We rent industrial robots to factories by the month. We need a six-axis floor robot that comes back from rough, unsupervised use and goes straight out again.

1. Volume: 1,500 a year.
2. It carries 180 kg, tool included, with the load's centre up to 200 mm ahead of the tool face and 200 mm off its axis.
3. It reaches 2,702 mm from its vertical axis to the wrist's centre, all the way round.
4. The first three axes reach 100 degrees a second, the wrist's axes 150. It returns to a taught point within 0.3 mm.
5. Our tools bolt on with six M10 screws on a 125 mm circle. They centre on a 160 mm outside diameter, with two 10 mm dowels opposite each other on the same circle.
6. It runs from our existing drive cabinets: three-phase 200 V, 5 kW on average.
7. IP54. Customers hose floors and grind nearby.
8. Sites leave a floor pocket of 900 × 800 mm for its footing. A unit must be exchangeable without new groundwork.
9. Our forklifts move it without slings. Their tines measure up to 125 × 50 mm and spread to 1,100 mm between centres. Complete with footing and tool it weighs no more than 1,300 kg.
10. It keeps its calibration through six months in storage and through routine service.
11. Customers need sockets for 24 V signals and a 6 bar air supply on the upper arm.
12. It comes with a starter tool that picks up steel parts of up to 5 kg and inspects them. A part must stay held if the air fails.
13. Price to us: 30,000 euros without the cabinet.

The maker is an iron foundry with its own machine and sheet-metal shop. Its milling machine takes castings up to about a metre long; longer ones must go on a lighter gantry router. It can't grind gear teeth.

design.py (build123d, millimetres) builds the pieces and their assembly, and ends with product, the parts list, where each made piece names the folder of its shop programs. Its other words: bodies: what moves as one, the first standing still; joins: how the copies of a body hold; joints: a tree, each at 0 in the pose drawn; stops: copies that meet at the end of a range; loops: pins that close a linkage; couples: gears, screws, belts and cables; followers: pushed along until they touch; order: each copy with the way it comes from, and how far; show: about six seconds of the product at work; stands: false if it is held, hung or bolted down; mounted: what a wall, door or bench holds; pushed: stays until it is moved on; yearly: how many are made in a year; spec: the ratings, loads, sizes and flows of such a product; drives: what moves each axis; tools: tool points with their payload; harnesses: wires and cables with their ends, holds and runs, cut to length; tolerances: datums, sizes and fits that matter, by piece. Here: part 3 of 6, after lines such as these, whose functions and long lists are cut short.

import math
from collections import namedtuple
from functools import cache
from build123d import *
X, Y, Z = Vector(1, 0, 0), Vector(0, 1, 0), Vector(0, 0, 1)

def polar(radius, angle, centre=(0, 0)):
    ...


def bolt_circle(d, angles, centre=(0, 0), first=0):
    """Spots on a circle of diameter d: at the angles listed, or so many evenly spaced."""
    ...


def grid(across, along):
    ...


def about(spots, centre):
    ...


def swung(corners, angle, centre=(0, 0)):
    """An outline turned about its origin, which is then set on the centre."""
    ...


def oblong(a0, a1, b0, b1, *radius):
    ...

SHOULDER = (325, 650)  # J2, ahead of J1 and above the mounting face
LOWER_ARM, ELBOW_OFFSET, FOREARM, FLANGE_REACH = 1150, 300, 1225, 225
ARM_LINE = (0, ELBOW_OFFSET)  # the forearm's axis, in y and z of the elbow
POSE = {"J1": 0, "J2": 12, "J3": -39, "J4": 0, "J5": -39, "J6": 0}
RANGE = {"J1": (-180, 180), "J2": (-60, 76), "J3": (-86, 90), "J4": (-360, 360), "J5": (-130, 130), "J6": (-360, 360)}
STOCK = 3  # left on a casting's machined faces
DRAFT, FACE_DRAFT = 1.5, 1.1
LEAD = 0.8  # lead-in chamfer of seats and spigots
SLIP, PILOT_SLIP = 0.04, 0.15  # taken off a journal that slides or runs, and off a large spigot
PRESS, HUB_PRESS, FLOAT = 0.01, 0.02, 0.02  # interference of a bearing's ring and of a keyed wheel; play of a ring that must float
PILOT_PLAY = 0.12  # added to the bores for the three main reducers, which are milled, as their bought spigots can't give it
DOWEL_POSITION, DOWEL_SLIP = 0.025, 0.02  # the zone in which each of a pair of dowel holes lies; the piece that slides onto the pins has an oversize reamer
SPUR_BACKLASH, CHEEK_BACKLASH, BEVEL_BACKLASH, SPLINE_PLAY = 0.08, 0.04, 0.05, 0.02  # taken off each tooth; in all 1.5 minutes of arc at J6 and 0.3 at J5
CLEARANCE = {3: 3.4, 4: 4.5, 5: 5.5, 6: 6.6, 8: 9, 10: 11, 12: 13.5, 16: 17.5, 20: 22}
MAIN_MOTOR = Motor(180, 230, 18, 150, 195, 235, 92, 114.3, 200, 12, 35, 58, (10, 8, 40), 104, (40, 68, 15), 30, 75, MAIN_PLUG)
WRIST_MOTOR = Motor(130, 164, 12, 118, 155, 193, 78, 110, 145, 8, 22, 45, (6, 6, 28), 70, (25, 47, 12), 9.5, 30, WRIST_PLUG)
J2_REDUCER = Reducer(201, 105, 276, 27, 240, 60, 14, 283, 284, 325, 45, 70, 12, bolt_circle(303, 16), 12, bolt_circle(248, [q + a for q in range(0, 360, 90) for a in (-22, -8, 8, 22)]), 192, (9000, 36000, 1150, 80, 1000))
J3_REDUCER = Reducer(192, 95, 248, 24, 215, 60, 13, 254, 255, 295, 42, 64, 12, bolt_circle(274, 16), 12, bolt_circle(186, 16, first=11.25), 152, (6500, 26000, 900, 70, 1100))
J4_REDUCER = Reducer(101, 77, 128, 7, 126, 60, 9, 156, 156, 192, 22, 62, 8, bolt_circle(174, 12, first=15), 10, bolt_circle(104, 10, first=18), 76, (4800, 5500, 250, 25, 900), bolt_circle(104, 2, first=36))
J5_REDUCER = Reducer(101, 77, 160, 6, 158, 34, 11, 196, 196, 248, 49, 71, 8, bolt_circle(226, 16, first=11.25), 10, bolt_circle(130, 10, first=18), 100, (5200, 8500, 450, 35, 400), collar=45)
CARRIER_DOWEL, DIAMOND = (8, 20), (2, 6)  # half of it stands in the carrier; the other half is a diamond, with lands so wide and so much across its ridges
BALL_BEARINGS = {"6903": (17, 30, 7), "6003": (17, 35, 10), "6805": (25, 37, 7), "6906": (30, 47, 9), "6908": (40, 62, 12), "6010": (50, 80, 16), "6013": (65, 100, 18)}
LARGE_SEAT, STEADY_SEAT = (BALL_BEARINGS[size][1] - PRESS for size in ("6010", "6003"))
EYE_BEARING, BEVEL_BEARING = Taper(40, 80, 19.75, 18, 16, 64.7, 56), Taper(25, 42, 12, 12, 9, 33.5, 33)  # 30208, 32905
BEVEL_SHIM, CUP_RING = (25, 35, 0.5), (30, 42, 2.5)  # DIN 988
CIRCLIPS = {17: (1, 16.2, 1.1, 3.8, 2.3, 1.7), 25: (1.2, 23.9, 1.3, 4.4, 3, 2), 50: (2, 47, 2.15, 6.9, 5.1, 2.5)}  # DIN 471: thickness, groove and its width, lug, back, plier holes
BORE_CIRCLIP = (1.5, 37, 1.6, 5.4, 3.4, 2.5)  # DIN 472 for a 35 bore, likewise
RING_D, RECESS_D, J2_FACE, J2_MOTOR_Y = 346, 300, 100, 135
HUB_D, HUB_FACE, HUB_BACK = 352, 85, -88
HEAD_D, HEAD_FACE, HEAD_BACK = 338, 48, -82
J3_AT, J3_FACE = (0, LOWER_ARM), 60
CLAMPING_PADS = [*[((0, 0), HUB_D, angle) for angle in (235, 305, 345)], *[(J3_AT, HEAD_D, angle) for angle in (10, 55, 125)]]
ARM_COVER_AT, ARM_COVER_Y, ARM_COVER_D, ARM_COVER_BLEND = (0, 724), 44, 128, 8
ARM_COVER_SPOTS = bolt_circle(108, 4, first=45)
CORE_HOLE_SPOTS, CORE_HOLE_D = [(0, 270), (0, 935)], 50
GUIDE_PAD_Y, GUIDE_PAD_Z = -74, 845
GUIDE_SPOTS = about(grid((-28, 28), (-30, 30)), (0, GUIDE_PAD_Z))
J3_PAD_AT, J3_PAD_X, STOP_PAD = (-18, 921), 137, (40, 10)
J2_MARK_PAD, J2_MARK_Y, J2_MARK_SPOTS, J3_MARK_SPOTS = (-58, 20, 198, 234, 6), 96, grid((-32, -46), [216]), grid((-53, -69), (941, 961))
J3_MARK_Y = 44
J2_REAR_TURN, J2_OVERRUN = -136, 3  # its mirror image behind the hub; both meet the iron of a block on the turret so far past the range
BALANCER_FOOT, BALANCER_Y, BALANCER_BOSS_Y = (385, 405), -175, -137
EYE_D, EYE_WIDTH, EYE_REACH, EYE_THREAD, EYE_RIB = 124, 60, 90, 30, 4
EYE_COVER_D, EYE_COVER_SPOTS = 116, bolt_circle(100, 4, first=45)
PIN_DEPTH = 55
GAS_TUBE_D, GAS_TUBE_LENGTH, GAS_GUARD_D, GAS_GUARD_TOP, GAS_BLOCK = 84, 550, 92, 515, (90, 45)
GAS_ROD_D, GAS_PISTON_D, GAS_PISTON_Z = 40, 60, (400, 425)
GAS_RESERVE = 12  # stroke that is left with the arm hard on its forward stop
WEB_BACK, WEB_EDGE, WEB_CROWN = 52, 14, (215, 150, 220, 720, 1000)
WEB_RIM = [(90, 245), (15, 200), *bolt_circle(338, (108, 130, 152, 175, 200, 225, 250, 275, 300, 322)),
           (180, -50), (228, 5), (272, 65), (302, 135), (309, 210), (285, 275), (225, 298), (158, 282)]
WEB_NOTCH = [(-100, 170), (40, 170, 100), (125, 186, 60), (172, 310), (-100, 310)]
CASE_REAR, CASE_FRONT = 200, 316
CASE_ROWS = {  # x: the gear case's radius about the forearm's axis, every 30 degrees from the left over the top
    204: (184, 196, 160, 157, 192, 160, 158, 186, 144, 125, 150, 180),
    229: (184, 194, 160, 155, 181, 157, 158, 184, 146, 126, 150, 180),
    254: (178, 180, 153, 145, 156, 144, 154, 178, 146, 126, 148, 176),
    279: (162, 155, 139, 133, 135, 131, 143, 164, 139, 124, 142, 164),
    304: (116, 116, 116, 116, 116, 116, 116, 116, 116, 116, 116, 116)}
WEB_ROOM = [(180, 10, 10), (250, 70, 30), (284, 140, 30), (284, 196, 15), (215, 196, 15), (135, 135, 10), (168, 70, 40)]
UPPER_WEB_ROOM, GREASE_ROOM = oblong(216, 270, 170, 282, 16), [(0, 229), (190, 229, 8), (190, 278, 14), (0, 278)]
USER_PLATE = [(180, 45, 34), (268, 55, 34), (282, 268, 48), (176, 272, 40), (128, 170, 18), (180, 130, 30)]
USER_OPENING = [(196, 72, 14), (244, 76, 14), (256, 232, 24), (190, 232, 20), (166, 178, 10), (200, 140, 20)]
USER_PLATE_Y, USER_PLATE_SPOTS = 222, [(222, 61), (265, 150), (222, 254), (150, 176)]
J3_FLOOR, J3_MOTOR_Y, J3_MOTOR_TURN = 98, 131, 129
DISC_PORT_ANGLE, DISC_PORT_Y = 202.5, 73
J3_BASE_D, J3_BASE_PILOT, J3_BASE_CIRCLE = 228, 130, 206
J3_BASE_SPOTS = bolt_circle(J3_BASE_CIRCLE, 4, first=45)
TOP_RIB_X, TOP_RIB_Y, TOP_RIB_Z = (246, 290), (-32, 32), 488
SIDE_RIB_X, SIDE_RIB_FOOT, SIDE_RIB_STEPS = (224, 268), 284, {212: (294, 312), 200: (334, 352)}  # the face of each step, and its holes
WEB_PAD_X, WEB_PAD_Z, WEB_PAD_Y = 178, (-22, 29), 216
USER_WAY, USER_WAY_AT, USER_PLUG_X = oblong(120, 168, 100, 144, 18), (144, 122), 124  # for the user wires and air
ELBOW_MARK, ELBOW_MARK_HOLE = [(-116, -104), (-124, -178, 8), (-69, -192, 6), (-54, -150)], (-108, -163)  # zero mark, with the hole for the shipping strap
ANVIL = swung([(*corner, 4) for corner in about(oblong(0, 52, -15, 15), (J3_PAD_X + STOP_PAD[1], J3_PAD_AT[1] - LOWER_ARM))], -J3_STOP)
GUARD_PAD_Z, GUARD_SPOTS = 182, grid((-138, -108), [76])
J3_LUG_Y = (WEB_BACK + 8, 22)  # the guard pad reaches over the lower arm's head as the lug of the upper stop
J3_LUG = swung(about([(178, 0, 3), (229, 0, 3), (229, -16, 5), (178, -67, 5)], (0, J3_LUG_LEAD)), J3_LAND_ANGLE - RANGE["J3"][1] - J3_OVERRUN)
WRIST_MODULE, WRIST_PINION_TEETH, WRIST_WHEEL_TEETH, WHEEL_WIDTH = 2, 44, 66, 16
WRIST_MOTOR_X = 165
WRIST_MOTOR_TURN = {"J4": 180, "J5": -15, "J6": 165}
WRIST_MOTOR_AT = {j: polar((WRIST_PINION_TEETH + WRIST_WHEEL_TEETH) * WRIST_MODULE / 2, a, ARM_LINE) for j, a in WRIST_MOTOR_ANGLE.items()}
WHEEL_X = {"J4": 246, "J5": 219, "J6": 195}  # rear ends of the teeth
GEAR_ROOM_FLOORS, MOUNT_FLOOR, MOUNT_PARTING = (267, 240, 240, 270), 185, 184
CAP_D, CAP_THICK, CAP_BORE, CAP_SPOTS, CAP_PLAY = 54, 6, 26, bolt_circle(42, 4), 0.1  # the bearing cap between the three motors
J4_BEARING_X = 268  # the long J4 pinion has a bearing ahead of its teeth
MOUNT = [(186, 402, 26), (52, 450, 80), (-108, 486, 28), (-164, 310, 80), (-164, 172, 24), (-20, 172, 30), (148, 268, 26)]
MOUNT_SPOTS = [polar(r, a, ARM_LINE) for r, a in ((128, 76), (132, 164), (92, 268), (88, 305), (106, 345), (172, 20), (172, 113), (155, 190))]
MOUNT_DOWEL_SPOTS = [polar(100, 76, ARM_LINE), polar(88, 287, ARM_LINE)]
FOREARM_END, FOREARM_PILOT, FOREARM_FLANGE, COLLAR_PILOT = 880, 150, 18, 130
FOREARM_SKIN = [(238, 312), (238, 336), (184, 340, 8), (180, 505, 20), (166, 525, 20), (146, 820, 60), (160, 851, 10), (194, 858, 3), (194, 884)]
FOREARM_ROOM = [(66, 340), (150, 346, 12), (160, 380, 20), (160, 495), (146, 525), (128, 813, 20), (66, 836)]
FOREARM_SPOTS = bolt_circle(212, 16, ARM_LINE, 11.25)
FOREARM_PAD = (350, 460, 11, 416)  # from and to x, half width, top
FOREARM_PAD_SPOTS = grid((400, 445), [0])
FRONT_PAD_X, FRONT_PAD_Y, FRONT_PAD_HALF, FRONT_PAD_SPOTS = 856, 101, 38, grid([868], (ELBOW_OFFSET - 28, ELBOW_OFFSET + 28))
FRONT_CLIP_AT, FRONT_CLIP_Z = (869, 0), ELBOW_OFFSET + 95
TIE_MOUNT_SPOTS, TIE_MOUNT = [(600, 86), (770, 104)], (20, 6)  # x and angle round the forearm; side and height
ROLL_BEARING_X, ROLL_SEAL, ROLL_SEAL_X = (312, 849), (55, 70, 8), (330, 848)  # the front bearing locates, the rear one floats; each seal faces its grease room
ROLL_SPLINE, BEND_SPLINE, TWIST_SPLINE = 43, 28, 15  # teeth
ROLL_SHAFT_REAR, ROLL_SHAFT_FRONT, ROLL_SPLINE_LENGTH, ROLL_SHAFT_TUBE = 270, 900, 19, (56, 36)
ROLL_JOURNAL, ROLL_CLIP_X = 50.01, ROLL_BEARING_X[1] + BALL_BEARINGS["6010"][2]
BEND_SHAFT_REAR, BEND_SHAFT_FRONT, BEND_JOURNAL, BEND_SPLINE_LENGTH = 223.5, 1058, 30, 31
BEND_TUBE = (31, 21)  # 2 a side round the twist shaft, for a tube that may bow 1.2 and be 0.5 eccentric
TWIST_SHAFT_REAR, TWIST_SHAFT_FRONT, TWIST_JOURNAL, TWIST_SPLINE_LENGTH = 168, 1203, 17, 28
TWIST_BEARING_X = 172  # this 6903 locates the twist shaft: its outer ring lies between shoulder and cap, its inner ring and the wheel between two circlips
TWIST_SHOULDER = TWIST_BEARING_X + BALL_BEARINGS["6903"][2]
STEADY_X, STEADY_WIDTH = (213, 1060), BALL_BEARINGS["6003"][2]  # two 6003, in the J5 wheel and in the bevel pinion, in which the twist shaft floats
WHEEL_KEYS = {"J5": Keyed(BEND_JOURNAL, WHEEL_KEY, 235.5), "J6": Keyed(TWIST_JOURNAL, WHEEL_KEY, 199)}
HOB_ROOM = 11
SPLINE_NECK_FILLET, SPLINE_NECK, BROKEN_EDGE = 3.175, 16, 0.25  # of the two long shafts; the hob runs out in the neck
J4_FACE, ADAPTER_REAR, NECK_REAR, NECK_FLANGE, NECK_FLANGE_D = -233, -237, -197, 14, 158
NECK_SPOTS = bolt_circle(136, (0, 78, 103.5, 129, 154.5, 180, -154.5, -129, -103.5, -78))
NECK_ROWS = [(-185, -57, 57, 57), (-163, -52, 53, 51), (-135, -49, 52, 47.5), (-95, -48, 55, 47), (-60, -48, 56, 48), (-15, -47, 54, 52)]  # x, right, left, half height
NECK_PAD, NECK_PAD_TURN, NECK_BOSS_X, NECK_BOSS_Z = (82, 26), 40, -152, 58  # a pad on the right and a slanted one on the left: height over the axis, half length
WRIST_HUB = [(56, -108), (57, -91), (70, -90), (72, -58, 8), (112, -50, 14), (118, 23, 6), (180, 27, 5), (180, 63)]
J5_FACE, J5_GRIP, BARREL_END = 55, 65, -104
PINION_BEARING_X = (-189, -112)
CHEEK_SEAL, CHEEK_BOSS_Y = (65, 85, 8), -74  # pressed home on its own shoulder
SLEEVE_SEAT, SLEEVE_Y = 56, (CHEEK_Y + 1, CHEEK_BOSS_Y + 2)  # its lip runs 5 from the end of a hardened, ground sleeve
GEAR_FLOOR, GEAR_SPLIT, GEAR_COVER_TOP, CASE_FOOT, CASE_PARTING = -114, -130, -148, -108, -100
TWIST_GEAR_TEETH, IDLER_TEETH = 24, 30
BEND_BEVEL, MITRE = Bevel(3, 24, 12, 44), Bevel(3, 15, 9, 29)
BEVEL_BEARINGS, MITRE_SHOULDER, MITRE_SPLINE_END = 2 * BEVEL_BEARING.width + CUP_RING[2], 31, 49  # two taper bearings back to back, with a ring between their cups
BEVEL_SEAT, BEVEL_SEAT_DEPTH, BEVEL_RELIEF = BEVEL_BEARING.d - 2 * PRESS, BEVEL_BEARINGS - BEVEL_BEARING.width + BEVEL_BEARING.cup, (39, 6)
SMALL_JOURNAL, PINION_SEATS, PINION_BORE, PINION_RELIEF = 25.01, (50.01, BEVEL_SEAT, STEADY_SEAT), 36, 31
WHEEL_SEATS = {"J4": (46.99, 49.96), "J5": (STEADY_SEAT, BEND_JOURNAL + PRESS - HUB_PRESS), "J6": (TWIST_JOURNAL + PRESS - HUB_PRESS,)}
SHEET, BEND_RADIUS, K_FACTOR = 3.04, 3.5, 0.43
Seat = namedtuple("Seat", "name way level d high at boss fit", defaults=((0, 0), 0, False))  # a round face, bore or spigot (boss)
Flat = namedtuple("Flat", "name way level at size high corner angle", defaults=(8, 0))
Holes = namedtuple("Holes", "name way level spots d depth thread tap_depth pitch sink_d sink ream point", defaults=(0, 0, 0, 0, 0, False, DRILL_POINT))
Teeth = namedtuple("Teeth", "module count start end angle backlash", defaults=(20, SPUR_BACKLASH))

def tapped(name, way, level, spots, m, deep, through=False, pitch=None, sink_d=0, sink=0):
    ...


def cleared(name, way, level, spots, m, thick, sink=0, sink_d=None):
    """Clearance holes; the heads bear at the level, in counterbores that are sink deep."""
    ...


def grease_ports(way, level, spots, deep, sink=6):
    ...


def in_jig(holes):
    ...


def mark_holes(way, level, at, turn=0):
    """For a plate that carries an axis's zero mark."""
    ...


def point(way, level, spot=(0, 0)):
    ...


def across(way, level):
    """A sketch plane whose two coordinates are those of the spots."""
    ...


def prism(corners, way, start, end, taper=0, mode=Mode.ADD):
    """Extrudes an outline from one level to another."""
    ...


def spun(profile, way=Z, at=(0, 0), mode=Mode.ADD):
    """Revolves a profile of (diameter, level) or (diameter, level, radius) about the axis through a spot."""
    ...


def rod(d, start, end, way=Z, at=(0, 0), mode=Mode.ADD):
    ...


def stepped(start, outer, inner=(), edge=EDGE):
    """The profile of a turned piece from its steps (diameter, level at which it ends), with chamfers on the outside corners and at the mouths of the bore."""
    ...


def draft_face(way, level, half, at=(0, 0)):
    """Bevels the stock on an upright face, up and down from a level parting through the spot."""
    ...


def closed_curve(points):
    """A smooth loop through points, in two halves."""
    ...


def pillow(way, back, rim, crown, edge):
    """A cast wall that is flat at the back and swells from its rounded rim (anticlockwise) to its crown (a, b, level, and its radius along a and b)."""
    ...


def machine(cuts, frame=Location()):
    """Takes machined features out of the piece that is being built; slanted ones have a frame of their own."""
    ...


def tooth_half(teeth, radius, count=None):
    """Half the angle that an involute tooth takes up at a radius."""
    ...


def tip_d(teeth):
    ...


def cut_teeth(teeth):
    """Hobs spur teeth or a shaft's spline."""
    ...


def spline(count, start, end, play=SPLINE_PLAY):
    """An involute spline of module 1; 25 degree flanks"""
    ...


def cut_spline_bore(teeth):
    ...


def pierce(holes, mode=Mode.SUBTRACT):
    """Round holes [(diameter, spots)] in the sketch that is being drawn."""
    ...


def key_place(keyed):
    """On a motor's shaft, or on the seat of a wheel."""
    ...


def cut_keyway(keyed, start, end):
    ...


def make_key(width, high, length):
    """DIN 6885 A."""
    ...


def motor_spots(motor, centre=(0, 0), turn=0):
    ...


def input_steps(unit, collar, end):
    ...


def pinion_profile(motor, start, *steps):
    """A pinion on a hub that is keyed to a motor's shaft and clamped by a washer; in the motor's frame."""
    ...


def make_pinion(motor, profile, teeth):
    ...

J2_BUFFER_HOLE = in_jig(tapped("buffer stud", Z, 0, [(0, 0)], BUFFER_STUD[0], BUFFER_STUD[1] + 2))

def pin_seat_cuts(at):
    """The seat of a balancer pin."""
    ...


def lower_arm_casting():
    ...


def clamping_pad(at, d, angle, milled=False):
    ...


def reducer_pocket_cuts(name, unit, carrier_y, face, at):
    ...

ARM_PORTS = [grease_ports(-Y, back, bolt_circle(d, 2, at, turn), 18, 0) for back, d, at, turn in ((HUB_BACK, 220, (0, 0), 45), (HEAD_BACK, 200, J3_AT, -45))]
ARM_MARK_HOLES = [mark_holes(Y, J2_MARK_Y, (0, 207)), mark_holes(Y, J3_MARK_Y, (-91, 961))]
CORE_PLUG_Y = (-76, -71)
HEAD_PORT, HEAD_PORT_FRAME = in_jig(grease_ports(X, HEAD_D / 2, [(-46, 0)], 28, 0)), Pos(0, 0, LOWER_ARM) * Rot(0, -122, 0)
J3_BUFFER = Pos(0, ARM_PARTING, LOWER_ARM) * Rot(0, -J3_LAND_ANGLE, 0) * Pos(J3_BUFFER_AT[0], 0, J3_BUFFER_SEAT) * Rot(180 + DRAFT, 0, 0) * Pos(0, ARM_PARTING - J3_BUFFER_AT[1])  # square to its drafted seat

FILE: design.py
LOWER_ARM_CUTS = [
    *reducer_pocket_cuts("J2", J2_REDUCER, J2_FACE, HUB_FACE, (0, 0)),
    *reducer_pocket_cuts("J3", J3_REDUCER, J3_FACE, HEAD_FACE, J3_AT),
    Seat("cover seat", Y, ARM_COVER_Y, ARM_COVER_D + 4, 4, ARM_COVER_AT),
    tapped("cover screws", Y, ARM_COVER_Y, about(ARM_COVER_SPOTS, ARM_COVER_AT), 6, 16, through=True),
    *pin_seat_cuts(ARM_COVER_AT),
    Flat("guide pad", -Y, GUIDE_PAD_Y, (0, GUIDE_PAD_Z), (112, 110), 4),
    tapped("guide screws", -Y, GUIDE_PAD_Y, GUIDE_SPOTS, 8, 21, through=True),
    *[cut for spot, y in zip(CORE_HOLE_SPOTS, CORE_PLUG_Y) for cut in (Seat("plug face", -Y, y, CORE_HOLE_D + 12, 8, spot), Seat("plug hole", -Y, y + 16, CORE_HOLE_D, 16, spot))],
    *ARM_PORTS,
    tapped("stop pad", X, J3_PAD_X, [J3_PAD_AT], 8, 20, through=True),
    *[in_jig(tapped("zero mark", Y, y, spots, 6, 9)) for y, spots in ((J2_MARK_Y, J2_MARK_SPOTS), (J3_MARK_Y, J3_MARK_SPOTS))],
    *ARM_MARK_HOLES,
]


def make_lower_arm():
    casting, stubs = lower_arm_casting(), [clamping_pad(*pad, milled=True) for pad in CLAMPING_PADS]
    with BuildPart() as arm:
        add([casting, *stubs])
        machine(LOWER_ARM_CUTS)
        machine([HEAD_PORT], HEAD_PORT_FRAME)
        machine([J2_BUFFER_HOLE], J3_BUFFER)
    return arm.part


def make_round_cover(d, spots):
    with BuildPart() as cover:
        with BuildSketch():
            Circle(d / 2)
            pierce([(CLEARANCE[6], spots)])
        extrude(amount=SHEET)
    return cover.part


def make_arm_cover():
    return make_round_cover(ARM_COVER_D, ARM_COVER_SPOTS)


def make_eye_cover():
    return make_round_cover(EYE_COVER_D, EYE_COVER_SPOTS)


def make_core_plug():
    """Its two barbs are drawn free."""
    with BuildPart() as plug:
        spun([(0, 0), *about([(-8, 0), (-8, -8), (-2, -8), (1.2, -5), (-0.2, -5), (1.2, -2), (-0.2, -2), (-0.2, 0), (8, 0), (6, 2.5)], (CORE_HOLE_D, 0)), (0, 2.5)])
    return plug.part


def make_stop_pad():
    with BuildPart() as pad:
        spun([(0, -16), (8, -16), (8, 0), (STOP_PAD[0], 0), (STOP_PAD[0] - 2, STOP_PAD[1], 3), (0, STOP_PAD[1])])
    return pad.part


# ---- Balancer: the pins lie along y, the spring along z
def balancer_span(j2):
    """From the lower pin to the upper one, in x and z of the turret."""
    x, z = polar(ARM_COVER_AT[1], 90 - j2, SHOULDER)
    return x - BALANCER_FOOT[0], z - BALANCER_FOOT[1]


BALANCER_LENGTH = math.hypot(*balancer_span(POSE["J2"]))
BALANCER_STROKE = (math.floor(math.hypot(*balancer_span(RANGE["J2"][1] + J2_OVERRUN)) - BALANCER_LENGTH) - GAS_RESERVE, math.ceil(ARM_COVER_AT[1] + math.dist(SHOULDER, BALANCER_FOOT) - BALANCER_LENGTH) + 3)


@cache
def balancer_eye_casting():
    half, top = EYE_WIDTH / 2 + STOCK, EYE_REACH + STOCK
    with BuildPart() as casting:
        spun([(0, 30), (54, 30), (58, 60, 12), (GAS_TUBE_D + 2, 80, 5), (GAS_TUBE_D + 2, top + 1), (0, top + 1)])
        prism([(-50, top - 1.2), (0, top), (50, top - 1.2), (0, top + 40)], X, -50, 50, mode=Mode.SUBTRACT)  # draft
        spun([(0, -half), (EYE_D - 2, -half, 6), (EYE_D, 0), (EYE_D - 2, half, 6), (0, half)], Y)
        spun([(0, -half), (66, -half), (63, 0), (66, half), (0, half)], Y, mode=Mode.SUBTRACT)
    return casting.part


EYE_PORT, EYE_PORT_FRAME = in_jig(grease_ports(X, EYE_D / 2, [(0, 0)], 29, 0)), Rot(0, 25, 0)
BALANCER_EYE_CUTS = [
    *[cut for side in (1, -1) for cut in (Seat("side", Y * side, side * EYE_WIDTH / 2, EYE_D + 4, 6), Seat("cup seat", Y * side, side * EYE_RIB / 2, EYE_BEARING.d - 3 * PRESS, (EYE_WIDTH - EYE_RIB) / 2, fit=True))],
    Seat("rib", -Y, EYE_RIB, 70, 2 * EYE_RIB),
    tapped("cover screws", -Y, -EYE_WIDTH / 2, EYE_COVER_SPOTS, 6, 11),
    Seat("spring face", Z, EYE_REACH, GAS_TUBE_D + 16, 4),
    tapped("spring thread", Z, EYE_REACH, [(0, 0)], EYE_THREAD, 30, pitch=2),
]


def make_balancer_eye():
    casting = balancer_eye_casting()
    with BuildPart() as eye:
        add(casting)
        machine(BALANCER_EYE_CUTS)
        machine([EYE_PORT], EYE_PORT_FRAME)
    return eye.part


CONE_BACK = EYE_RIB / 2 + EYE_BEARING.width
PIN_TIP = BALANCER_Y - BALANCER_BOSS_Y - PIN_DEPTH + 2
PIN_SCREW_LEVEL = 11
BALANCER_PIN = stepped(PIN_TIP, [(EYE_BEARING.bore - 0.02, CONE_BACK), (54, CONE_BACK + 6)], [(CLEARANCE[16], PIN_SCREW_LEVEL), (26, CONE_BACK + 6)])
PIN_SPACER = stepped(BALANCER_Y - BALANCER_BOSS_Y, [(55, -CONE_BACK)], [(EYE_BEARING.bore + 0.2, -CONE_BACK)])
CONE_FRONT = CONE_BACK - EYE_BEARING.cone
CONE_SPACER = stepped(-CONE_FRONT, [(52, CONE_FRONT)], [(EYE_BEARING.bore + 0.2, CONE_FRONT)])


def make_balancer_pin():
    """z runs outward from the middle of the eye."""
    with BuildPart() as pin:
        spun(BALANCER_PIN)
    return pin.part


def make_pin_spacer():
    with BuildPart() as spacer:
        spun(PIN_SPACER)
    return spacer.part


def make_cone_spacer():
    """It takes the pin screw's clamp off the rollers, and is picked by its width to set their play."""
    with BuildPart() as spacer:
        spun(CONE_SPACER)
    return spacer.part


def make_gas_spring_rod():
    """Rod, piston and the guard tube that slides over the cylinder."""
    low, high = GAS_PISTON_Z
    with BuildPart() as piston_rod:
        spun([(0, EYE_REACH - 26), (EYE_THREAD, EYE_REACH - 26), (EYE_THREAD, EYE_REACH), (GAS_GUARD_D, EYE_REACH, 2), (GAS_GUARD_D, GAS_GUARD_TOP), (GAS_TUBE_D + 2, GAS_GUARD_TOP),
              (GAS_TUBE_D + 2, EYE_REACH + 6), (GAS_ROD_D, EYE_REACH + 6), (GAS_ROD_D, low), (GAS_PISTON_D, low), (GAS_PISTON_D, high), (0, high)])
    return piston_rod.part


def make_gas_spring_cylinder():
    top = BALANCER_LENGTH - EYE_REACH
    side, high = GAS_BLOCK
    with BuildPart() as cylinder:
        spun(stepped(top - GAS_TUBE_LENGTH, [(GAS_TUBE_D, top - 1), (EYE_THREAD, top + 26)]))
        prism(oblong(-side / 2, side / 2, -side / 2, side / 2, 8), Z, top - high, top)
        rod(18, side / 2, side / 2 + 8, X, (0, top - high / 2))  # filling valve
        rod(GAS_ROD_D + 0.1, top - GAS_TUBE_LENGTH, GAS_PISTON_Z[0], mode=Mode.SUBTRACT)
        rod(GAS_PISTON_D + 0.1, GAS_PISTON_Z[0] - BALANCER_STROKE[1], GAS_PISTON_Z[1] - BALANCER_STROKE[0], mode=Mode.SUBTRACT)
    return cylinder.part


# ---- Elbow
MOUNT_SLOPE = 30  # of the mount's lower left edge


def cut_gear_room(mouth, floors):
    """Drafted pockets for the three pinions and for the wheels, each to its own floor."""
    for at, teeth, floor in zip([*WRIST_MOTOR_AT.values(), ARM_LINE], [WRIST_PINION_TEETH] * 3 + [WRIST_WHEEL_TEETH], floors):
        d = WRIST_MODULE * (teeth + 2) + 8
        spun([(0, mouth), (d + 2 * abs(floor - mouth) * math.tan(math.radians(DRAFT)), mouth), (d, floor), (0, floor)], X, at, Mode.SUBTRACT)


def case_section(x, radii):
    return Face(closed_curve([point(X, x, polar(r, 30 * k, ARM_LINE)) for k, r in enumerate(radii)]))

@cache
def elbow_housing_casting():
    edge = polar(124, MOUNT_SLOPE - 90, ARM_LINE)
    with BuildPart() as casting:
        add(pillow(Y, WEB_BACK, WEB_RIM, WEB_CROWN, WEB_EDGE))
        prism(WEB_NOTCH, Y, 0, 240, mode=Mode.SUBTRACT)
        prism([(-200, 112), (112, 112, 30), (150, 240), (-200, 240)], Z, 96, 250, mode=Mode.SUBTRACT)  # the rim is low where the cables pass
        prism([polar(-60, MOUNT_SLOPE, edge), polar(260, MOUNT_SLOPE, edge), (0, 400)], X, 0, CASE_REAR + STOCK + 1, mode=Mode.SUBTRACT)  # room for the wrist motors
        loft([case_section(*row) for row in CASE_ROWS.items()])
        prism(MOUNT, X, CASE_REAR - STOCK, CASE_REAR + 12)
        spun([(0, 280), (246, 280), (240, CASE_FRONT + STOCK), (0, CASE_FRONT + STOCK)], X, ARM_LINE)
        prism(USER_PLATE, Y, 172, USER_PLATE_Y + STOCK)
        for x in TOP_RIB_X:
            prism(oblong(x - 11, x + 11, TOP_RIB_Y[0] - 16, TOP_RIB_Y[1] + 16, 9), Z, 395, TOP_RIB_Z + STOCK)
        for x, (y, (_, high)) in grid(SIDE_RIB_X, SIDE_RIB_STEPS.items()):
            prism(oblong(x - 11, x + 11, SIDE_RIB_FOOT, high + 10, 9), Y, 130, y + STOCK)
        prism([(-155, 50), (-155, GUARD_PAD_Z + STOCK, 5), (-90, GUARD_PAD_Z + STOCK, 5), (-60, 140)], Y, WEB_BACK + 4, 96)
        prism(J3_LUG, Y, *J3_LUG_Y, taper=DRAFT)
        prism(ELBOW_MARK, Y, WEB_BACK, WEB_BACK + 14, taper=3)
        prism(oblong(WEB_PAD_X - 13, WEB_PAD_X + 13, WEB_PAD_Z[0] - 13, WEB_PAD_Z[1] + 13, 12), Y, 182, WEB_PAD_Y)
        prism(ANVIL, Y, J3_PAD_AT[0] - 20, WEB_BACK + 8)
        spun([(0, J3_FLOOR + STOCK), (RECESS_D - 4, J3_FLOOR + STOCK, 5), (RECESS_D + 4, 240), (0, 240)], Y, mode=Mode.SUBTRACT)
        spun([(0, WEB_BACK), (J3_BASE_PILOT - 12, WEB_BACK), (J3_BASE_PILOT - 8, 110), (0, 110)], Y, mode=Mode.SUBTRACT)
        cut_gear_room(CASE_REAR - STOCK, GEAR_ROOM_FLOORS)
        rod(FOREARM_PILOT - 8, GEAR_ROOM_FLOORS[3] - 5, CASE_FRONT + 5, X, ARM_LINE, Mode.SUBTRACT)
        spun(GREASE_ROOM, X, ARM_LINE, Mode.SUBTRACT)
        spun(oblong(54, 76, J4_BEARING_X - 1, J4_BEARING_X + 16), X, WRIST_MOTOR_AT["J4"])
        rod(54, J4_BEARING_X - 2, J4_BEARING_X + 15, X, WRIST_MOTOR_AT["J4"], Mode.SUBTRACT)
        prism(swung(oblong(40, 85, -7, 7, 4), DISC_PORT_ANGLE), Y, J3_FLOOR + STOCK, DISC_PORT_Y - 7, taper=2, mode=Mode.SUBTRACT)  # grease pocket
        prism(WEB_ROOM, Y, WEB_BACK + 16, 180, mode=Mode.SUBTRACT)
        prism(UPPER_WEB_ROOM, Y, 116, 156, mode=Mode.SUBTRACT)
        prism(USER_OPENING, Y, 140, USER_PLATE_Y + 5, mode=Mode.SUBTRACT)
        prism(USER_WAY, X, 60, 190, mode=Mode.SUBTRACT)
    return casting.part


ELBOW_SCREWS = cleared("carrier screws", Y, J3_FLOOR - 13, J3_REDUCER.spots, 12, 27, 13)
ELBOW_PORTS = [grease_ports(Z, 428, [(227, 95)], 28, 16), grease_ports(-Z, 179, [(235, -93)], 18, 12)]
DISC_PORT, DISC_PORT_FRAME = in_jig(grease_ports(X, HEAD_D / 2, [(DISC_PORT_Y, 0)], 88, 0)), Rot(0, -DISC_PORT_ANGLE, 0)
ELBOW_MARK_HOLES = mark_holes(Y, WEB_BACK + 14, (-82, -172), 90)
ELBOW_HOUSING_CUTS = [
    Seat("J3 carrier seat", -Y, J3_FACE, J3_REDUCER.face + PILOT_PLAY, J3_FACE - WEB_BACK, fit=True),
    cleared("shipping strap", -Y, WEB_BACK, [ELBOW_MARK_HOLE], 10, 14),
    Seat("motor base face", Y, J3_FLOOR, J3_BASE_D + 8, 4),
    Seat("motor base pilot", Y, J3_FLOOR - 8, J3_BASE_PILOT, 8, fit=True),
    Flat("user plate face", Y, USER_PLATE_Y, (205, 160), (180, 245), 4),
    *[Flat("side ribs", Y, y, (sum(SIDE_RIB_X) / 2, low + 18), (90, 60), 12) for y, (low, _) in SIDE_RIB_STEPS.items()],
    ELBOW_SCREWS,
    tapped("motor base screws", Y, J3_FLOOR, J3_BASE_SPOTS, 8, 16),
    tapped("user plate screws", Y, USER_PLATE_Y, USER_PLATE_SPOTS, 6, 11),
    *[tapped("side ribs", Y, y, grid(SIDE_RIB_X, levels), 8, 14) for y, levels in SIDE_RIB_STEPS.items()],
    tapped("web pad", Y, WEB_PAD_Y, grid([WEB_PAD_X], WEB_PAD_Z), 8, 14),
    Seat("forearm face", X, CASE_FRONT, 250, 4, ARM_LINE),
    Seat("forearm pilot", X, CASE_FRONT - 9, FOREARM_PILOT, 9, ARM_LINE, fit=True),
    tapped("forearm screws", X, CASE_FRONT, FOREARM_SPOTS, 10, 20),
    Flat("mount face", -X, CASE_REAR, polar(55, MOUNT_SLOPE + 90, ARM_LINE), (450, 326), 4, angle=MOUNT_SLOPE),
    Seat("pinion bearing seat", -X, J4_BEARING_X + 13, BALL_BEARINGS["6908"][1], 14, WRIST_MOTOR_AT["J4"], fit=True),
    tapped("mount screws", -X, CASE_REAR, MOUNT_SPOTS, 8, 17),
    Holes("mount dowels", -X, CASE_REAR, MOUNT_DOWEL_SPOTS, 8, 12, ream=True),
    Flat("top ribs", Z, TOP_RIB_Z, (sum(TOP_RIB_X) / 2, 0), (84, 112), 4),
    tapped("top ribs", Z, TOP_RIB_Z, grid(TOP_RIB_X, TOP_RIB_Y), 8, 14),
    Flat("guard pad", Z, GUARD_PAD_Z, (-122, 76), (84, 56), 4),
    tapped("guard screws", Z, GUARD_PAD_Z, GUARD_SPOTS, 8, 16),
    *ELBOW_PORTS,
]


def make_elbow_housing():
    casting = elbow_housing_casting()
    with BuildPart() as housing:
        add(casting)
        machine([*ELBOW_HOUSING_CUTS, ELBOW_MARK_HOLES])
        machine([DISC_PORT], DISC_PORT_FRAME)
    return housing.part


J3_BASE_THICK = J3_MOTOR_Y - J3_FLOOR
ELBOW_MOTOR_BASE = stepped(-6, [(J3_BASE_PILOT - PILOT_SLIP, 0), (J3_BASE_D, J3_BASE_THICK)], [(90, J3_BASE_THICK - 8), (MAIN_MOTOR.pilot, J3_BASE_THICK)])
J3_BASE_SCREWS = cleared("base screws", Z, J3_BASE_THICK - 10, bolt_circle(J3_BASE_CIRCLE, 4, first=J3_MOTOR_TURN - 45), 8, J3_BASE_THICK - 10, 10)
ELBOW_MOTOR_BASE_CUTS = [J3_BASE_SCREWS, tapped("motor screws", Z, J3_BASE_THICK, motor_spots(MAIN_MOTOR), 12, 23)]


def make_elbow_motor_base():
    with BuildPart() as base:
        spun(ELBOW_MOTOR_BASE)
        machine(ELBOW_MOTOR_BASE_CUTS)
    return base.part


@cache
def wrist_motor_mount_casting():
    with BuildPart() as casting:
        for end in (CASE_REAR + STOCK, WRIST_MOTOR_X - STOCK):
            prism(MOUNT, X, MOUNT_PARTING, end, taper=DRAFT)
        cut_gear_room(CASE_REAR + STOCK, [MOUNT_PARTING] * 4)
        for at in WRIST_MOTOR_AT.values():
            spun([(0, 150), (98, 150), (96, MOUNT_FLOOR), (0, MOUNT_FLOOR)], X, at, Mode.SUBTRACT)
    return casting.part


MOUNT_SCREWS = cleared("mount screws", -X, WRIST_MOTOR_X + 9, MOUNT_SPOTS, 8, 0, 9)
WRIST_MOTOR_MOUNT_CUTS = [
    Flat("joint face", X, CASE_REAR, ARM_LINE, (440, 420), 4),
    Holes("shaft way", X, MOUNT_PARTING, [ARM_LINE], CAP_BORE, MOUNT_PARTING - TWIST_SHOULDER + 1),
    Holes("dowels", X, CASE_REAR, MOUNT_DOWEL_SPOTS, 8 + DOWEL_SLIP, 12, ream=True),
    cleared("mount screws", X, CASE_REAR, MOUNT_SPOTS, 8, CASE_REAR - MOUNT_SCREWS.level),
    Flat("motor face", -X, WRIST_MOTOR_X, ARM_LINE, (440, 420), 4),
    *[Seat("motor pilot", -X, WRIST_MOTOR_X + 7, WRIST_MOTOR.pilot, 7, at, fit=True) for at in WRIST_MOTOR_AT.values()],
    Seat("bearing seat", -X, TWIST_SHOULDER, BALL_BEARINGS["6903"][1], TWIST_SHOULDER - WRIST_MOTOR_X, ARM_LINE, fit=True),
    tapped("cap screws", -X, WRIST_MOTOR_X, about(CAP_SPOTS, ARM_LINE), 4, 12),
    MOUNT_SCREWS,
    tapped("motor screws", -X, WRIST_MOTOR_X, [s for j, at in WRIST_MOTOR_AT.items() for s in motor_spots(WRIST_MOTOR, at, WRIST_MOTOR_TURN[j])], 8, 19, through=True),
]


def make_wrist_motor_mount():
    casting = wrist_motor_mount_casting()
    with BuildPart() as mount:
        add(casting)
        machine(WRIST_MOTOR_MOUNT_CUTS)
    return mount.part


CAP_NOSE = TWIST_BEARING_X - CAP_PLAY
BEARING_CAP = stepped(WRIST_MOTOR_X - CAP_THICK, [(CAP_D, WRIST_MOTOR_X), (BALL_BEARINGS["6903"][1] - 2 * SLIP, CAP_NOSE)])
CAP_SCREWS = cleared("cap screws", -Z, WRIST_MOTOR_X - CAP_THICK, CAP_SPOTS, 4, CAP_THICK)
CAP_RECESS = Holes("recess", Z, CAP_NOSE, [(0, 0)], CAP_BORE, CAP_NOSE - TWIST_SHAFT_REAR + 2)


def make_bearing_cap():
    """z is x of the elbow."""
    with BuildPart() as cap:
        spun(BEARING_CAP)
        machine([CAP_RECESS, CAP_SCREWS])
    return cap.part


# ---- Forearm
@cache
def forearm_body():
    start, end, half, top = FOREARM_PAD
    with BuildPart() as body:
        spun([(0, FOREARM_SKIN[0][1]), *FOREARM_SKIN, (0, FOREARM_SKIN[-1][1])], X, ARM_LINE)
        for side in (1, -1):
            prism(oblong(FRONT_PAD_X, FOREARM_END + 5, 70, FRONT_PAD_Y + STOCK), Z, ELBOW_OFFSET, ELBOW_OFFSET + side * FRONT_PAD_HALF, taper=DRAFT)
        draft_face(X, FOREARM_END + STOCK + 0.5, 106, ARM_LINE)
        draft_face(-X, CASE_FRONT - STOCK - 0.8, 120, ARM_LINE)
        rod(FOREARM_PILOT + 2 * STOCK, CASE_FRONT - 10, CASE_FRONT, X, ARM_LINE)
        draft_face(-X, CASE_FRONT - 6 - STOCK, 80, ARM_LINE)
        prism(oblong(start, end, -half, half, 4), Z, ELBOW_OFFSET + 84, top + STOCK, taper=DRAFT)
    return body.part


@cache
def forearm_room():
    with BuildPart() as room:
        spun([(0, CASE_FRONT - 12), (66, CASE_FRONT - 12), *FOREARM_ROOM, (66, FOREARM_END + 8), (0, FOREARM_END + 8)], X, ARM_LINE)
    return room.part


@cache
def forearm_casting():
    body, room = forearm_body(), forearm_room()
    with BuildPart() as casting:
        add(body)
        add(room, mode=Mode.SUBTRACT)
    return casting.part


ROOT_SCREW_FACE = Seat("face under the root screws", X, CASE_FRONT + FOREARM_FLANGE, 250, 12, ARM_LINE, 192)
FOREARM_CUTS = [
    ROOT_SCREW_FACE,
    Seat("spigot end", -X, CASE_FRONT - 6, 170, 4, ARM_LINE),
    Seat("root face", -X, CASE_FRONT, 256, 6, ARM_LINE, FOREARM_PILOT - PILOT_SLIP, True),
    Seat("rear bearing seat", -X, ROLL_SEAL_X[0] - 1, BALL_BEARINGS["6010"][1] + FLOAT, ROLL_SEAL_X[0] + 5 - CASE_FRONT, ARM_LINE, fit=True),
    cleared("root screws", -X, CASE_FRONT, FOREARM_SPOTS, 10, FOREARM_FLANGE + 6),
    Seat("collar face", X, FOREARM_END, 230, 6, ARM_LINE),
    Seat("collar pilot", X, FOREARM_END - 6, COLLAR_PILOT, 6, ARM_LINE, fit=True),
    Seat("front bearing seat", X, ROLL_BEARING_X[1], LARGE_SEAT, FOREARM_END - 6 - ROLL_BEARING_X[1], ARM_LINE, fit=True),
    *[Seat("seal seat", X * side, x - side * ROLL_SEAL[2], ROLL_SEAL[1], ROLL_SEAL[2] + 1, ARM_LINE, fit=True) for side, x in zip((-1, 1), ROLL_SEAL_X)],
    tapped("collar screws", X, FOREARM_END, about(J4_REDUCER.case_spots, ARM_LINE), 8, 26, through=True),
    Flat("user pad", Z, FOREARM_PAD[3], (sum(FOREARM_PAD[:2]) / 2, 0), (92, 64), 4),
    tapped("user pad", Z, FOREARM_PAD[3], FOREARM_PAD_SPOTS, 6, 11),
    Flat("clip seat", Z, FRONT_CLIP_Z, FRONT_CLIP_AT, (44, 64), 4),
    tapped("clip screw", Z, FRONT_CLIP_Z, [FRONT_CLIP_AT], 6, 11),
    Flat("front pad", Y, FRONT_PAD_Y, (FRONT_PAD_SPOTS[0][0], ELBOW_OFFSET), (44, 92), 4),
    tapped("front pad", Y, FRONT_PAD_Y, FRONT_PAD_SPOTS, 6, 8),
]


def make_tie_mount():
    """A self-adhesive base with a bridge; its foam takes the forearm's curve."""
    side, high = TIE_MOUNT
    with BuildPart() as mount:
        prism(oblong(-side / 2, side / 2, -side / 2, side / 2, 2), Z, -1, 2)
        prism(oblong(-5, 5, -3, 3), Z, 2, high)
        prism(oblong(-2.8, 2.8, 2, 4.4), Y, -3, 3, mode=Mode.SUBTRACT)
        rod(162, -side, side, X, (0, -81), Mode.SUBTRACT)
    return mount.part


def make_forearm():
    casting = forearm_casting()
    with BuildPart() as forearm:
        add(casting)
        machine(FOREARM_CUTS)
    return forearm.part


# ---- The wrist's spur stage and shafts: z is x of the elbow
WHEELS = {j: Teeth(WRIST_MODULE, WRIST_WHEEL_TEETH, x, x + WHEEL_WIDTH) for j, x in WHEEL_X.items()}
PINIONS = {j: Teeth(WRIST_MODULE, WRIST_PINION_TEETH, WRIST_MOTOR_X - x - WHEEL_WIDTH - 1, WRIST_MOTOR_X - x + 1) for j, x in WHEEL_X.items()}
PINION_PROFILES = {j: pinion_profile(WRIST_MOTOR, PINIONS[j].start, (tip_d(PINIONS[j]), PINIONS[j].end)) for j in ("J5", "J6")}
J4_JOURNAL, J4_SHOULDER = BALL_BEARINGS["6908"][0] + PRESS, WRIST_MOTOR_X - J4_BEARING_X
PINION_PROFILES["J4"] = pinion_profile(WRIST_MOTOR, J4_SHOULDER - BALL_BEARINGS["6908"][2], (J4_JOURNAL, J4_SHOULDER), (45, PINIONS["J4"].start), (tip_d(PINIONS["J4"]), PINIONS["J4"].end))
WHEEL_D = tip_d(WHEELS["J4"])
J4_WHEEL_SPLINE = spline(ROLL_SPLINE, WHEEL_X["J4"] + 9, ROLL_SHAFT_REAR + ROLL_SPLINE_LENGTH)
WHEEL_HUBS = {"J5": (STEADY_X[0] + STEADY_WIDTH, WHEEL_X["J4"]), "J6": (TWIST_SHOULDER, WHEELS["J6"].end)}
WHEEL_PROFILES = {
    "J4": stepped(WHEEL_X["J4"], [(WHEEL_D, WHEELS["J4"].end), (66, ROLL_BEARING_X[0] - 6), (58, ROLL_BEARING_X[0])], [(WHEEL_SEATS["J4"][0], J4_WHEEL_SPLINE.start), (ROLL_SPLINE - 2, J4_WHEEL_SPLINE.end), (WHEEL_SEATS["J4"][1], ROLL_BEARING_X[0])]),
    "J5": stepped(STEADY_X[0], [(48, WHEEL_X["J5"]), (WHEEL_D, WHEELS["J5"].end), (44, WHEEL_X["J4"] - 2), (34, WHEEL_X["J4"])], list(zip(WHEEL_SEATS["J5"], WHEEL_HUBS["J5"]))),
    "J6": stepped(WHEEL_HUBS["J6"][0], [(21.5, MOUNT_FLOOR + 2), (34, WHEEL_X["J6"]), (WHEEL_D, WHEELS["J6"].end)], [(*WHEEL_SEATS["J6"], WHEEL_HUBS["J6"][1])]),
}


def make_wheel(joint):
    """Each wheel is pressed onto a ground seat, and drives by a key or a spline."""
    with BuildPart() as wheel:
        spun(WHEEL_PROFILES[joint])
        cut_teeth(WHEELS[joint])
        if joint in WHEEL_KEYS:
            cut_keyway(WHEEL_KEYS[joint], *WHEEL_HUBS[joint])
        else:
            cut_spline_bore(J4_WHEEL_SPLINE)
    return wheel.part


def make_splined_shaft(profile, teeth):
    with BuildPart() as shaft:
        spun(profile)
        for band in teeth:
            cut_teeth(band)
    return shaft.part


ROLL_SHAFT_TEETH = [spline(ROLL_SPLINE, x, x + ROLL_SPLINE_LENGTH) for x in (ROLL_SHAFT_REAR, ROLL_SHAFT_FRONT - ROLL_SPLINE_LENGTH)]
ROLL_LANDS = (ROLL_SEAL_X[0] + ROLL_SEAL[2] + 2, ROLL_SEAL_X[1] - ROLL_SEAL[2] - 2)  # where the ground lands of the two seals end
ROLL_SHAFT = stepped(ROLL_SHAFT_REAR, [(ROLL_SPLINE + 2, ROLL_SHAFT_TEETH[0].end), (ROLL_SPLINE - 3, ROLL_SHAFT_TEETH[0].end + HOB_ROOM), (ROLL_JOURNAL, ROLL_BEARING_X[0] + 16),
                                       (ROLL_SEAL[0], ROLL_LANDS[0]), (ROLL_SHAFT_TUBE[0], ROLL_LANDS[1]), (ROLL_SEAL[0], ROLL_BEARING_X[1]),
                                       (ROLL_JOURNAL, ROLL_CLIP_X), (CIRCLIPS[50][1], ROLL_CLIP_X + CIRCLIPS[50][2]), (49.6, ROLL_SHAFT_TEETH[1].start - HOB_ROOM), (ROLL_SPLINE - 3, ROLL_SHAFT_TEETH[1].start),
                                       (ROLL_SPLINE + 2, ROLL_SHAFT_FRONT)], [(ROLL_SHAFT_TUBE[1], ROLL_SHAFT_FRONT)])
BEND_SHAFT_TEETH = spline(BEND_SPLINE, BEND_SHAFT_FRONT - BEND_SPLINE_LENGTH, BEND_SHAFT_FRONT)
BEND_SHAFT = stepped(BEND_SHAFT_REAR, [(BEND_JOURNAL + PRESS, J4_WHEEL_SPLINE.start), (BEND_TUBE[0], BEND_SHAFT_TEETH.start), (tip_d(BEND_SHAFT_TEETH) + PRESS, BEND_SHAFT_FRONT)],
                     [(BEND_TUBE[1], BEND_SHAFT_FRONT)], BROKEN_EDGE)
TWIST_SHAFT_TEETH = spline(TWIST_SPLINE, TWIST_SHAFT_FRONT - TWIST_SPLINE_LENGTH, TWIST_SHAFT_FRONT)
TWIST_SHAFT = stepped(TWIST_SHAFT_REAR, [(TWIST_JOURNAL + PRESS, WHEEL_HUBS["J6"][1]), (TWIST_JOURNAL - FLOAT, TWIST_SHAFT_FRONT)], edge=BROKEN_EDGE)
TWIST_GROOVES = [(CIRCLIPS[17][1], x, x + CIRCLIPS[17][2]) for x in (TWIST_BEARING_X - CIRCLIPS[17][2], WHEEL_HUBS["J6"][1])]


def spline_neck(teeth):
    """Diameter and ends of the neck behind a spline."""
    end = teeth.start + SPLINE_NECK_FILLET
    return teeth.count - 2.6, end - SPLINE_NECK, end


def make_keyed_shaft(profile, teeth, keyed, grooves=()):
    """A shaft in one piece, from its wheel's key to the spline in its bevel gear."""
    key, (neck_d, start, end) = make_key(*keyed.key), spline_neck(teeth)
    with BuildPart() as shaft:
        spun(profile)
        with BuildSketch(Plane.XZ), Locations((neck_d / 2, (start + end) / 2)):
            RectangleRounded(SPLINE_NECK, SPLINE_NECK, SPLINE_NECK_FILLET, align=(Align.MIN, Align.CENTER))
        revolve(axis=Axis.Z, mode=Mode.SUBTRACT)
        for d, *ends in grooves:
            spun(oblong(d, 2 * d, *ends), mode=Mode.SUBTRACT)
        cut_teeth(teeth)
        with Locations(key_place(keyed)):
            add(key, mode=Mode.SUBTRACT)
    return shaft.part


def make_j4_pinion():
    return make_pinion(WRIST_MOTOR, PINION_PROFILES["J4"], PINIONS["J4"])


def make_j4_wheel():
    return make_wheel("J4")


def make_j5_pinion():
    return make_pinion(WRIST_MOTOR, PINION_PROFILES["J5"], PINIONS["J5"])


def make_j5_wheel():
    return make_wheel("J5")


def make_j6_pinion():
    return make_pinion(WRIST_MOTOR, PINION_PROFILES["J6"], PINIONS["J6"])


def make_j6_wheel():
    return make_wheel("J6")


def make_roll_shaft():
    return make_splined_shaft(ROLL_SHAFT, ROLL_SHAFT_TEETH)


def make_bend_shaft():
    return make_keyed_shaft(BEND_SHAFT, BEND_SHAFT_TEETH, WHEEL_KEYS["J5"])


def make_twist_shaft():
    return make_keyed_shaft(TWIST_SHAFT, TWIST_SHAFT_TEETH, WHEEL_KEYS["J6"], TWIST_GROOVES)


# ---- Bevel gears
def bevel_point(gear, height, scale=1.0, angle=0):
    """A point on a mitre gear's back cone, at a height over the pitch line and an angle from the middle of a gap; scale draws it toward the apex."""
    cone = gear.module * gear.count / math.sqrt(2)
    out, side = polar(cone + height, angle)
    return Vector(out / math.sqrt(2), side, (2 * cone - out) / math.sqrt(2)) * scale


def bevel_toe(gear):
    return 1 - gear.face * math.sqrt(2) / (gear.module * gear.count)


def bevel_flank(gear, height, scale=1.0, side=1):
    """A point on the flank of the gap that lies along +x."""
    count = gear.count * math.sqrt(2)
    half = 180 / count - tooth_half(Teeth(gear.module, gear.count, 0, 0, 20, BEVEL_BACKLASH), gear.module * count / 2 + height, count)
    return bevel_point(gear, height, scale, side * half)


def bevel_heights(gear):
    return -1.25 * gear.module, 0, 1.15 * gear.module


def bevel_profile(gear, shank, bore):
    """The blank: cones in front, then the steps of the shank and of the bore."""
    toe, tip, root = bevel_toe(gear), 0.9 * gear.module, -1.6 * gear.module
    cones = [(2 * p.X, p.Z) for p in (bevel_point(gear, root, toe), bevel_point(gear, tip, toe), bevel_point(gear, tip), bevel_point(gear, root))]
    plain = stepped(cones[0][1], [(cones[3][0], gear.back), *shank], bore)
    return cones + plain[2:]


def make_bevel_gear(gear, profile, teeth):
    sections = []
    for scale in (bevel_toe(gear) - 0.03, 1.03):
        left, right = ([bevel_flank(gear, h, scale, side) for h in bevel_heights(gear)] for side in (1, -1))
        sections.append(Wire([Edge.make_three_point_arc(*left), Edge.make_line(left[2], right[2]), Edge.make_three_point_arc(*right[::-1]), Edge.make_line(right[0], left[0])]))
    with BuildPart() as bevel:
        spun(profile)
        with PolarLocations(0, gear.count, 180 / gear.count):
            add(Solid.make_loft(sections, ruled=True), mode=Mode.SUBTRACT)
        cut_spline_bore(teeth)
    return bevel.part


SHANK_CLIP = BEVEL_BEARINGS + BEVEL_SHIM[2]  # from the front cone's back to the circlip


def bevel_shank(cone):
    """A shank for two taper bearings between shims, which are picked at assembly: the front one sets the mesh, the rear one the bearings' play."""
    clip = cone + SHANK_CLIP
    return [(BEVEL_BEARING.rib, cone - BEVEL_SHIM[2]), (SMALL_JOURNAL, clip), (CIRCLIPS[25][1], clip + CIRCLIPS[25][2]), (24.8, clip + 4)]


MITRE_END, BEND_WHEEL_END = MITRE_SHOULDER + SHANK_CLIP + 4, J5_FACE + SHANK_CLIP + 4
MITRE_GEAR = (MITRE, bevel_profile(MITRE, bevel_shank(MITRE_SHOULDER), [(TWIST_SPLINE - 2, MITRE_SPLINE_END), (18, MITRE_END)]), spline(TWIST_SPLINE, 16, MITRE_SPLINE_END))
BEND_BEVEL_WHEEL = (BEND_BEVEL, bevel_profile(BEND_BEVEL, bevel_shank(J5_FACE), [(18, BEND_WHEEL_END - 28), (TWIST_SPLINE - 2, BEND_WHEEL_END)]), spline(TWIST_SPLINE, BEND_WHEEL_END - 28, BEND_WHEEL_END))
STEADY_FLOOR, STEADY_MOUTH = FOREARM - STEADY_X[1], 35.2
STEADY_CLIP = STEADY_FLOOR - STEADY_WIDTH
STEADY_BORE = [(PINION_BORE, STEADY_CLIP - 6), (STEADY_MOUTH, STEADY_CLIP - BORE_CIRCLIP[2]), (BORE_CIRCLIP[1], STEADY_CLIP), (STEADY_SEAT, STEADY_FLOOR), (PINION_RELIEF, FOREARM - BEND_SHAFT_FRONT)]
BEND_BEVEL_PINION = (BEND_BEVEL, bevel_profile(BEND_BEVEL, [(56, -PINION_BEARING_X[1] - 16), (PINION_SEATS[0], -PINION_BEARING_X[0]), (CIRCLIPS[50][1], 2.15 - PINION_BEARING_X[0]), (49.6, -NECK_REAR)],
                                               [(BEVEL_SEAT, MITRE_SHOULDER + BEVEL_SEAT_DEPTH), (BEVEL_RELIEF[0], MITRE_SHOULDER + BEVEL_SEAT_DEPTH + BEVEL_RELIEF[1]),
                                                *STEADY_BORE, (BEND_SPLINE - 2, -NECK_REAR)]), spline(BEND_SPLINE, FOREARM - BEND_SHAFT_FRONT, -NECK_REAR))
PINION_SPACER = stepped(PINION_BEARING_X[0] + 16, [(58, PINION_BEARING_X[1])], [(50.3, PINION_BEARING_X[1])])
SEAL_SLEEVE = [(CHEEK_SEAL[0] - 2 * LEAD, SLEEVE_Y[0]), (CHEEK_SEAL[0], SLEEVE_Y[0] + 1.5 * LEAD), *stepped(SLEEVE_Y[0], [(CHEEK_SEAL[0], SLEEVE_Y[1])], [(SLEEVE_SEAT, SLEEVE_Y[1])])[2:]]


def make_mitre_gear():
    return make_bevel_gear(*MITRE_GEAR)


def make_bend_bevel_wheel():
    return make_bevel_gear(*BEND_BEVEL_WHEEL)


def make_bend_bevel_pinion():
    return make_bevel_gear(*BEND_BEVEL_PINION)


def make_seal_sleeve():
    with BuildPart() as sleeve:
        spun(SEAL_SLEEVE)
    return sleeve.part


def make_pinion_spacer():
    with BuildPart() as spacer:
        spun(PINION_SPACER)
    return spacer.part


def make_wrist_input_gear(start, shank_end, end, collar):
    """The sun gear of the J5 or J6 reducer; its splined stub is pressed into the bevel gear."""
    return make_splined_shaft(stepped(start, [(TWIST_SPLINE + 2, shank_end), *input_steps(J5_REDUCER, collar, end)]), [spline(TWIST_SPLINE, start, shank_end, -PRESS)])


# the spur train in the right cheek: z is the distance from the wrist's middle plane
TRAIN = (2 - GEAR_FLOOR, -2 - GEAR_SPLIT)
TWIST_GEAR_BANDS = [Teeth(WRIST_MODULE, TWIST_GEAR_TEETH, *TRAIN, backlash=CHEEK_BACKLASH), spline(TWIST_SPLINE, 22, 44)]
IDLER_BANDS = [Teeth(WRIST_MODULE, IDLER_TEETH, *TRAIN, backlash=CHEEK_BACKLASH)]


def between_journals(teeth):
    return [(SMALL_JOURNAL, -GEAR_FLOOR), (28.5, teeth.start), (tip_d(teeth), teeth.end), (28.5, -GEAR_SPLIT), (SMALL_JOURNAL, 7 - GEAR_SPLIT)]


TWIST_GEAR = stepped(22, [(TWIST_SPLINE + 2, 44), (TWIST_SPLINE - 2.6, 44 + HOB_ROOM), (TWIST_JOURNAL, -7 - GEAR_FLOOR), *between_journals(TWIST_GEAR_BANDS[0])])
IDLER = stepped(-7 - GEAR_FLOOR, between_journals(IDLER_BANDS[0]))


def make_twist_gear():
    return make_splined_shaft(TWIST_GEAR, TWIST_GEAR_BANDS)


def make_idler_gear():
    return make_splined_shaft(IDLER, IDLER_BANDS)


# ---- Wrist housings
COLLAR_FRONT = FOREARM + J4_FACE - J4_REDUCER.back
ROLL_COLLAR = stepped(ROLL_CLIP_X + 0.2, [(78, FOREARM_END - 5), (COLLAR_PILOT - PILOT_SLIP, FOREARM_END), (J4_REDUCER.flange + 2, COLLAR_FRONT)],
                      [(72, FOREARM_END + 1), (116, COLLAR_FRONT - 20), (J4_REDUCER.pilot, COLLAR_FRONT)])
COLLAR_PORTS = [grease_ports(Y * side, side * 95, [(0, FOREARM_END + 16)], 40) for side in (1, -1)]
ROLL_COLLAR_CUTS = [cleared("case screws", Z, COLLAR_FRONT, J4_REDUCER.case_spots, 8, COLLAR_FRONT - FOREARM_END), *COLLAR_PORTS]


def make_roll_collar():
    """Its nose keeps the roll shaft's front bearing in the forearm."""
    with BuildPart() as collar:
        spun(ROLL_COLLAR)
        machine(ROLL_COLLAR_CUTS)
    return collar.part


WRIST_ADAPTER = stepped(ADAPTER_REAR, [(NECK_FLANGE_D - 2, NECK_REAR), (LARGE_SEAT - 2 * SLIP, PINION_BEARING_X[0])], [(J4_REDUCER.face, J4_FACE), (68, PINION_BEARING_X[0])])
ADAPTER_SCREWS = cleared("carrier screws", Z, NECK_REAR - 12, J4_REDUCER.spots, 10, 24, 12)

WRIST_ADAPTER_CUTS = [ADAPTER_SCREWS, tapped("neck screws", Z, NECK_REAR, NECK_SPOTS, 10, 19), Holes("carrier dowels", Z, NECK_REAR, J4_REDUCER.dowels, CARRIER_DOWEL[0], NECK_REAR - J4_FACE + 1, ream=True)]
ADAPTER_MARK_HOLES, ADAPTER_MARK_FRAME = mark_holes(X, NECK_FLANGE_D / 2 - 1, (0, ADAPTER_REAR + 13), 90), Rot(0, 0, 14)


def make_wrist_adapter():
    with BuildPart() as adapter:
        spun(WRIST_ADAPTER)
        machine(WRIST_ADAPTER_CUTS)
        machine([ADAPTER_MARK_HOLES], ADAPTER_MARK_FRAME)
    return adapter.part


@cache
def wrist_base_body():
    (high, half), pad = NECK_PAD, (NECK_REAR - 5, NECK_REAR + NECK_FLANGE + 4)
    with BuildPart() as body:
        prism(oblong(*pad, 36, high - 1), Z, 0, 73, taper=DRAFT)
        prism(swung(oblong(high, 2 * high, -high, high), NECK_PAD_TURN), X, NECK_REAR - 6, 0, mode=Mode.SUBTRACT)
        for side in (1, -1):
            prism(oblong(*pad, -high - STOCK, -60), Z, 0, side * half, taper=DRAFT)
        spun([(0, 40), (19, 40), (16, NECK_BOSS_Z, 2), (0, NECK_BOSS_Z)], Z, (NECK_BOSS_X, 0))
        for x, right, left, half in NECK_ROWS:
            with BuildSketch(across(X, x)), Locations(((left + right) / 2, 0)):
                RectangleRounded(left - right, 2 * half, min((left - right) / 2, half) - 0.5)
        loft()
        spun([(0, WRIST_HUB[0][1]), *WRIST_HUB, (0, WRIST_HUB[-1][1])], Y)
        spun([(0, NECK_REAR - 4), (NECK_FLANGE_D, NECK_REAR - 4), (NECK_FLANGE_D, NECK_REAR + NECK_FLANGE + 2), (100, NECK_REAR + NECK_FLANGE + 6), (0, NECK_REAR + NECK_FLANGE + 6)], X)
        draft_face(Y, J5_FACE + 4.5 + STOCK, 92)
        draft_face(-Y, BARREL_END - STOCK, 30)
        draft_face(-X, NECK_REAR - STOCK, 90)
    return body.part


@cache
def wrist_base_room():
    with BuildPart() as room:
        rod(73, NECK_REAR - 5, -90, X)
        spun([(0, -92), (79, -92), (79, -30), (63, -22), (0, -22)], X)
        spun([(0, -MITRE_SHOULDER + STOCK), (88, -MITRE_SHOULDER + STOCK, 8), (88, 65), (0, 65)], Y)
    return room.part


@cache
def wrist_base_casting():
    body, room = wrist_base_body(), wrist_base_room()
    with BuildPart() as casting:
        add(body)
        add(room, mode=Mode.SUBTRACT)
    return casting.part


NECK_SCREW_FACE = Seat("face under the neck screws", X, NECK_REAR + NECK_FLANGE, NECK_FLANGE_D + 26, 8, boss=118)
WRIST_PORTS = [grease_ports(Z * side, side * 58, [(0, -10)], 20, 0) for side in (1, -1)]
NECK_PAD_SPOTS = grid([NECK_REAR + NECK_FLANGE / 2], (-18, 18))
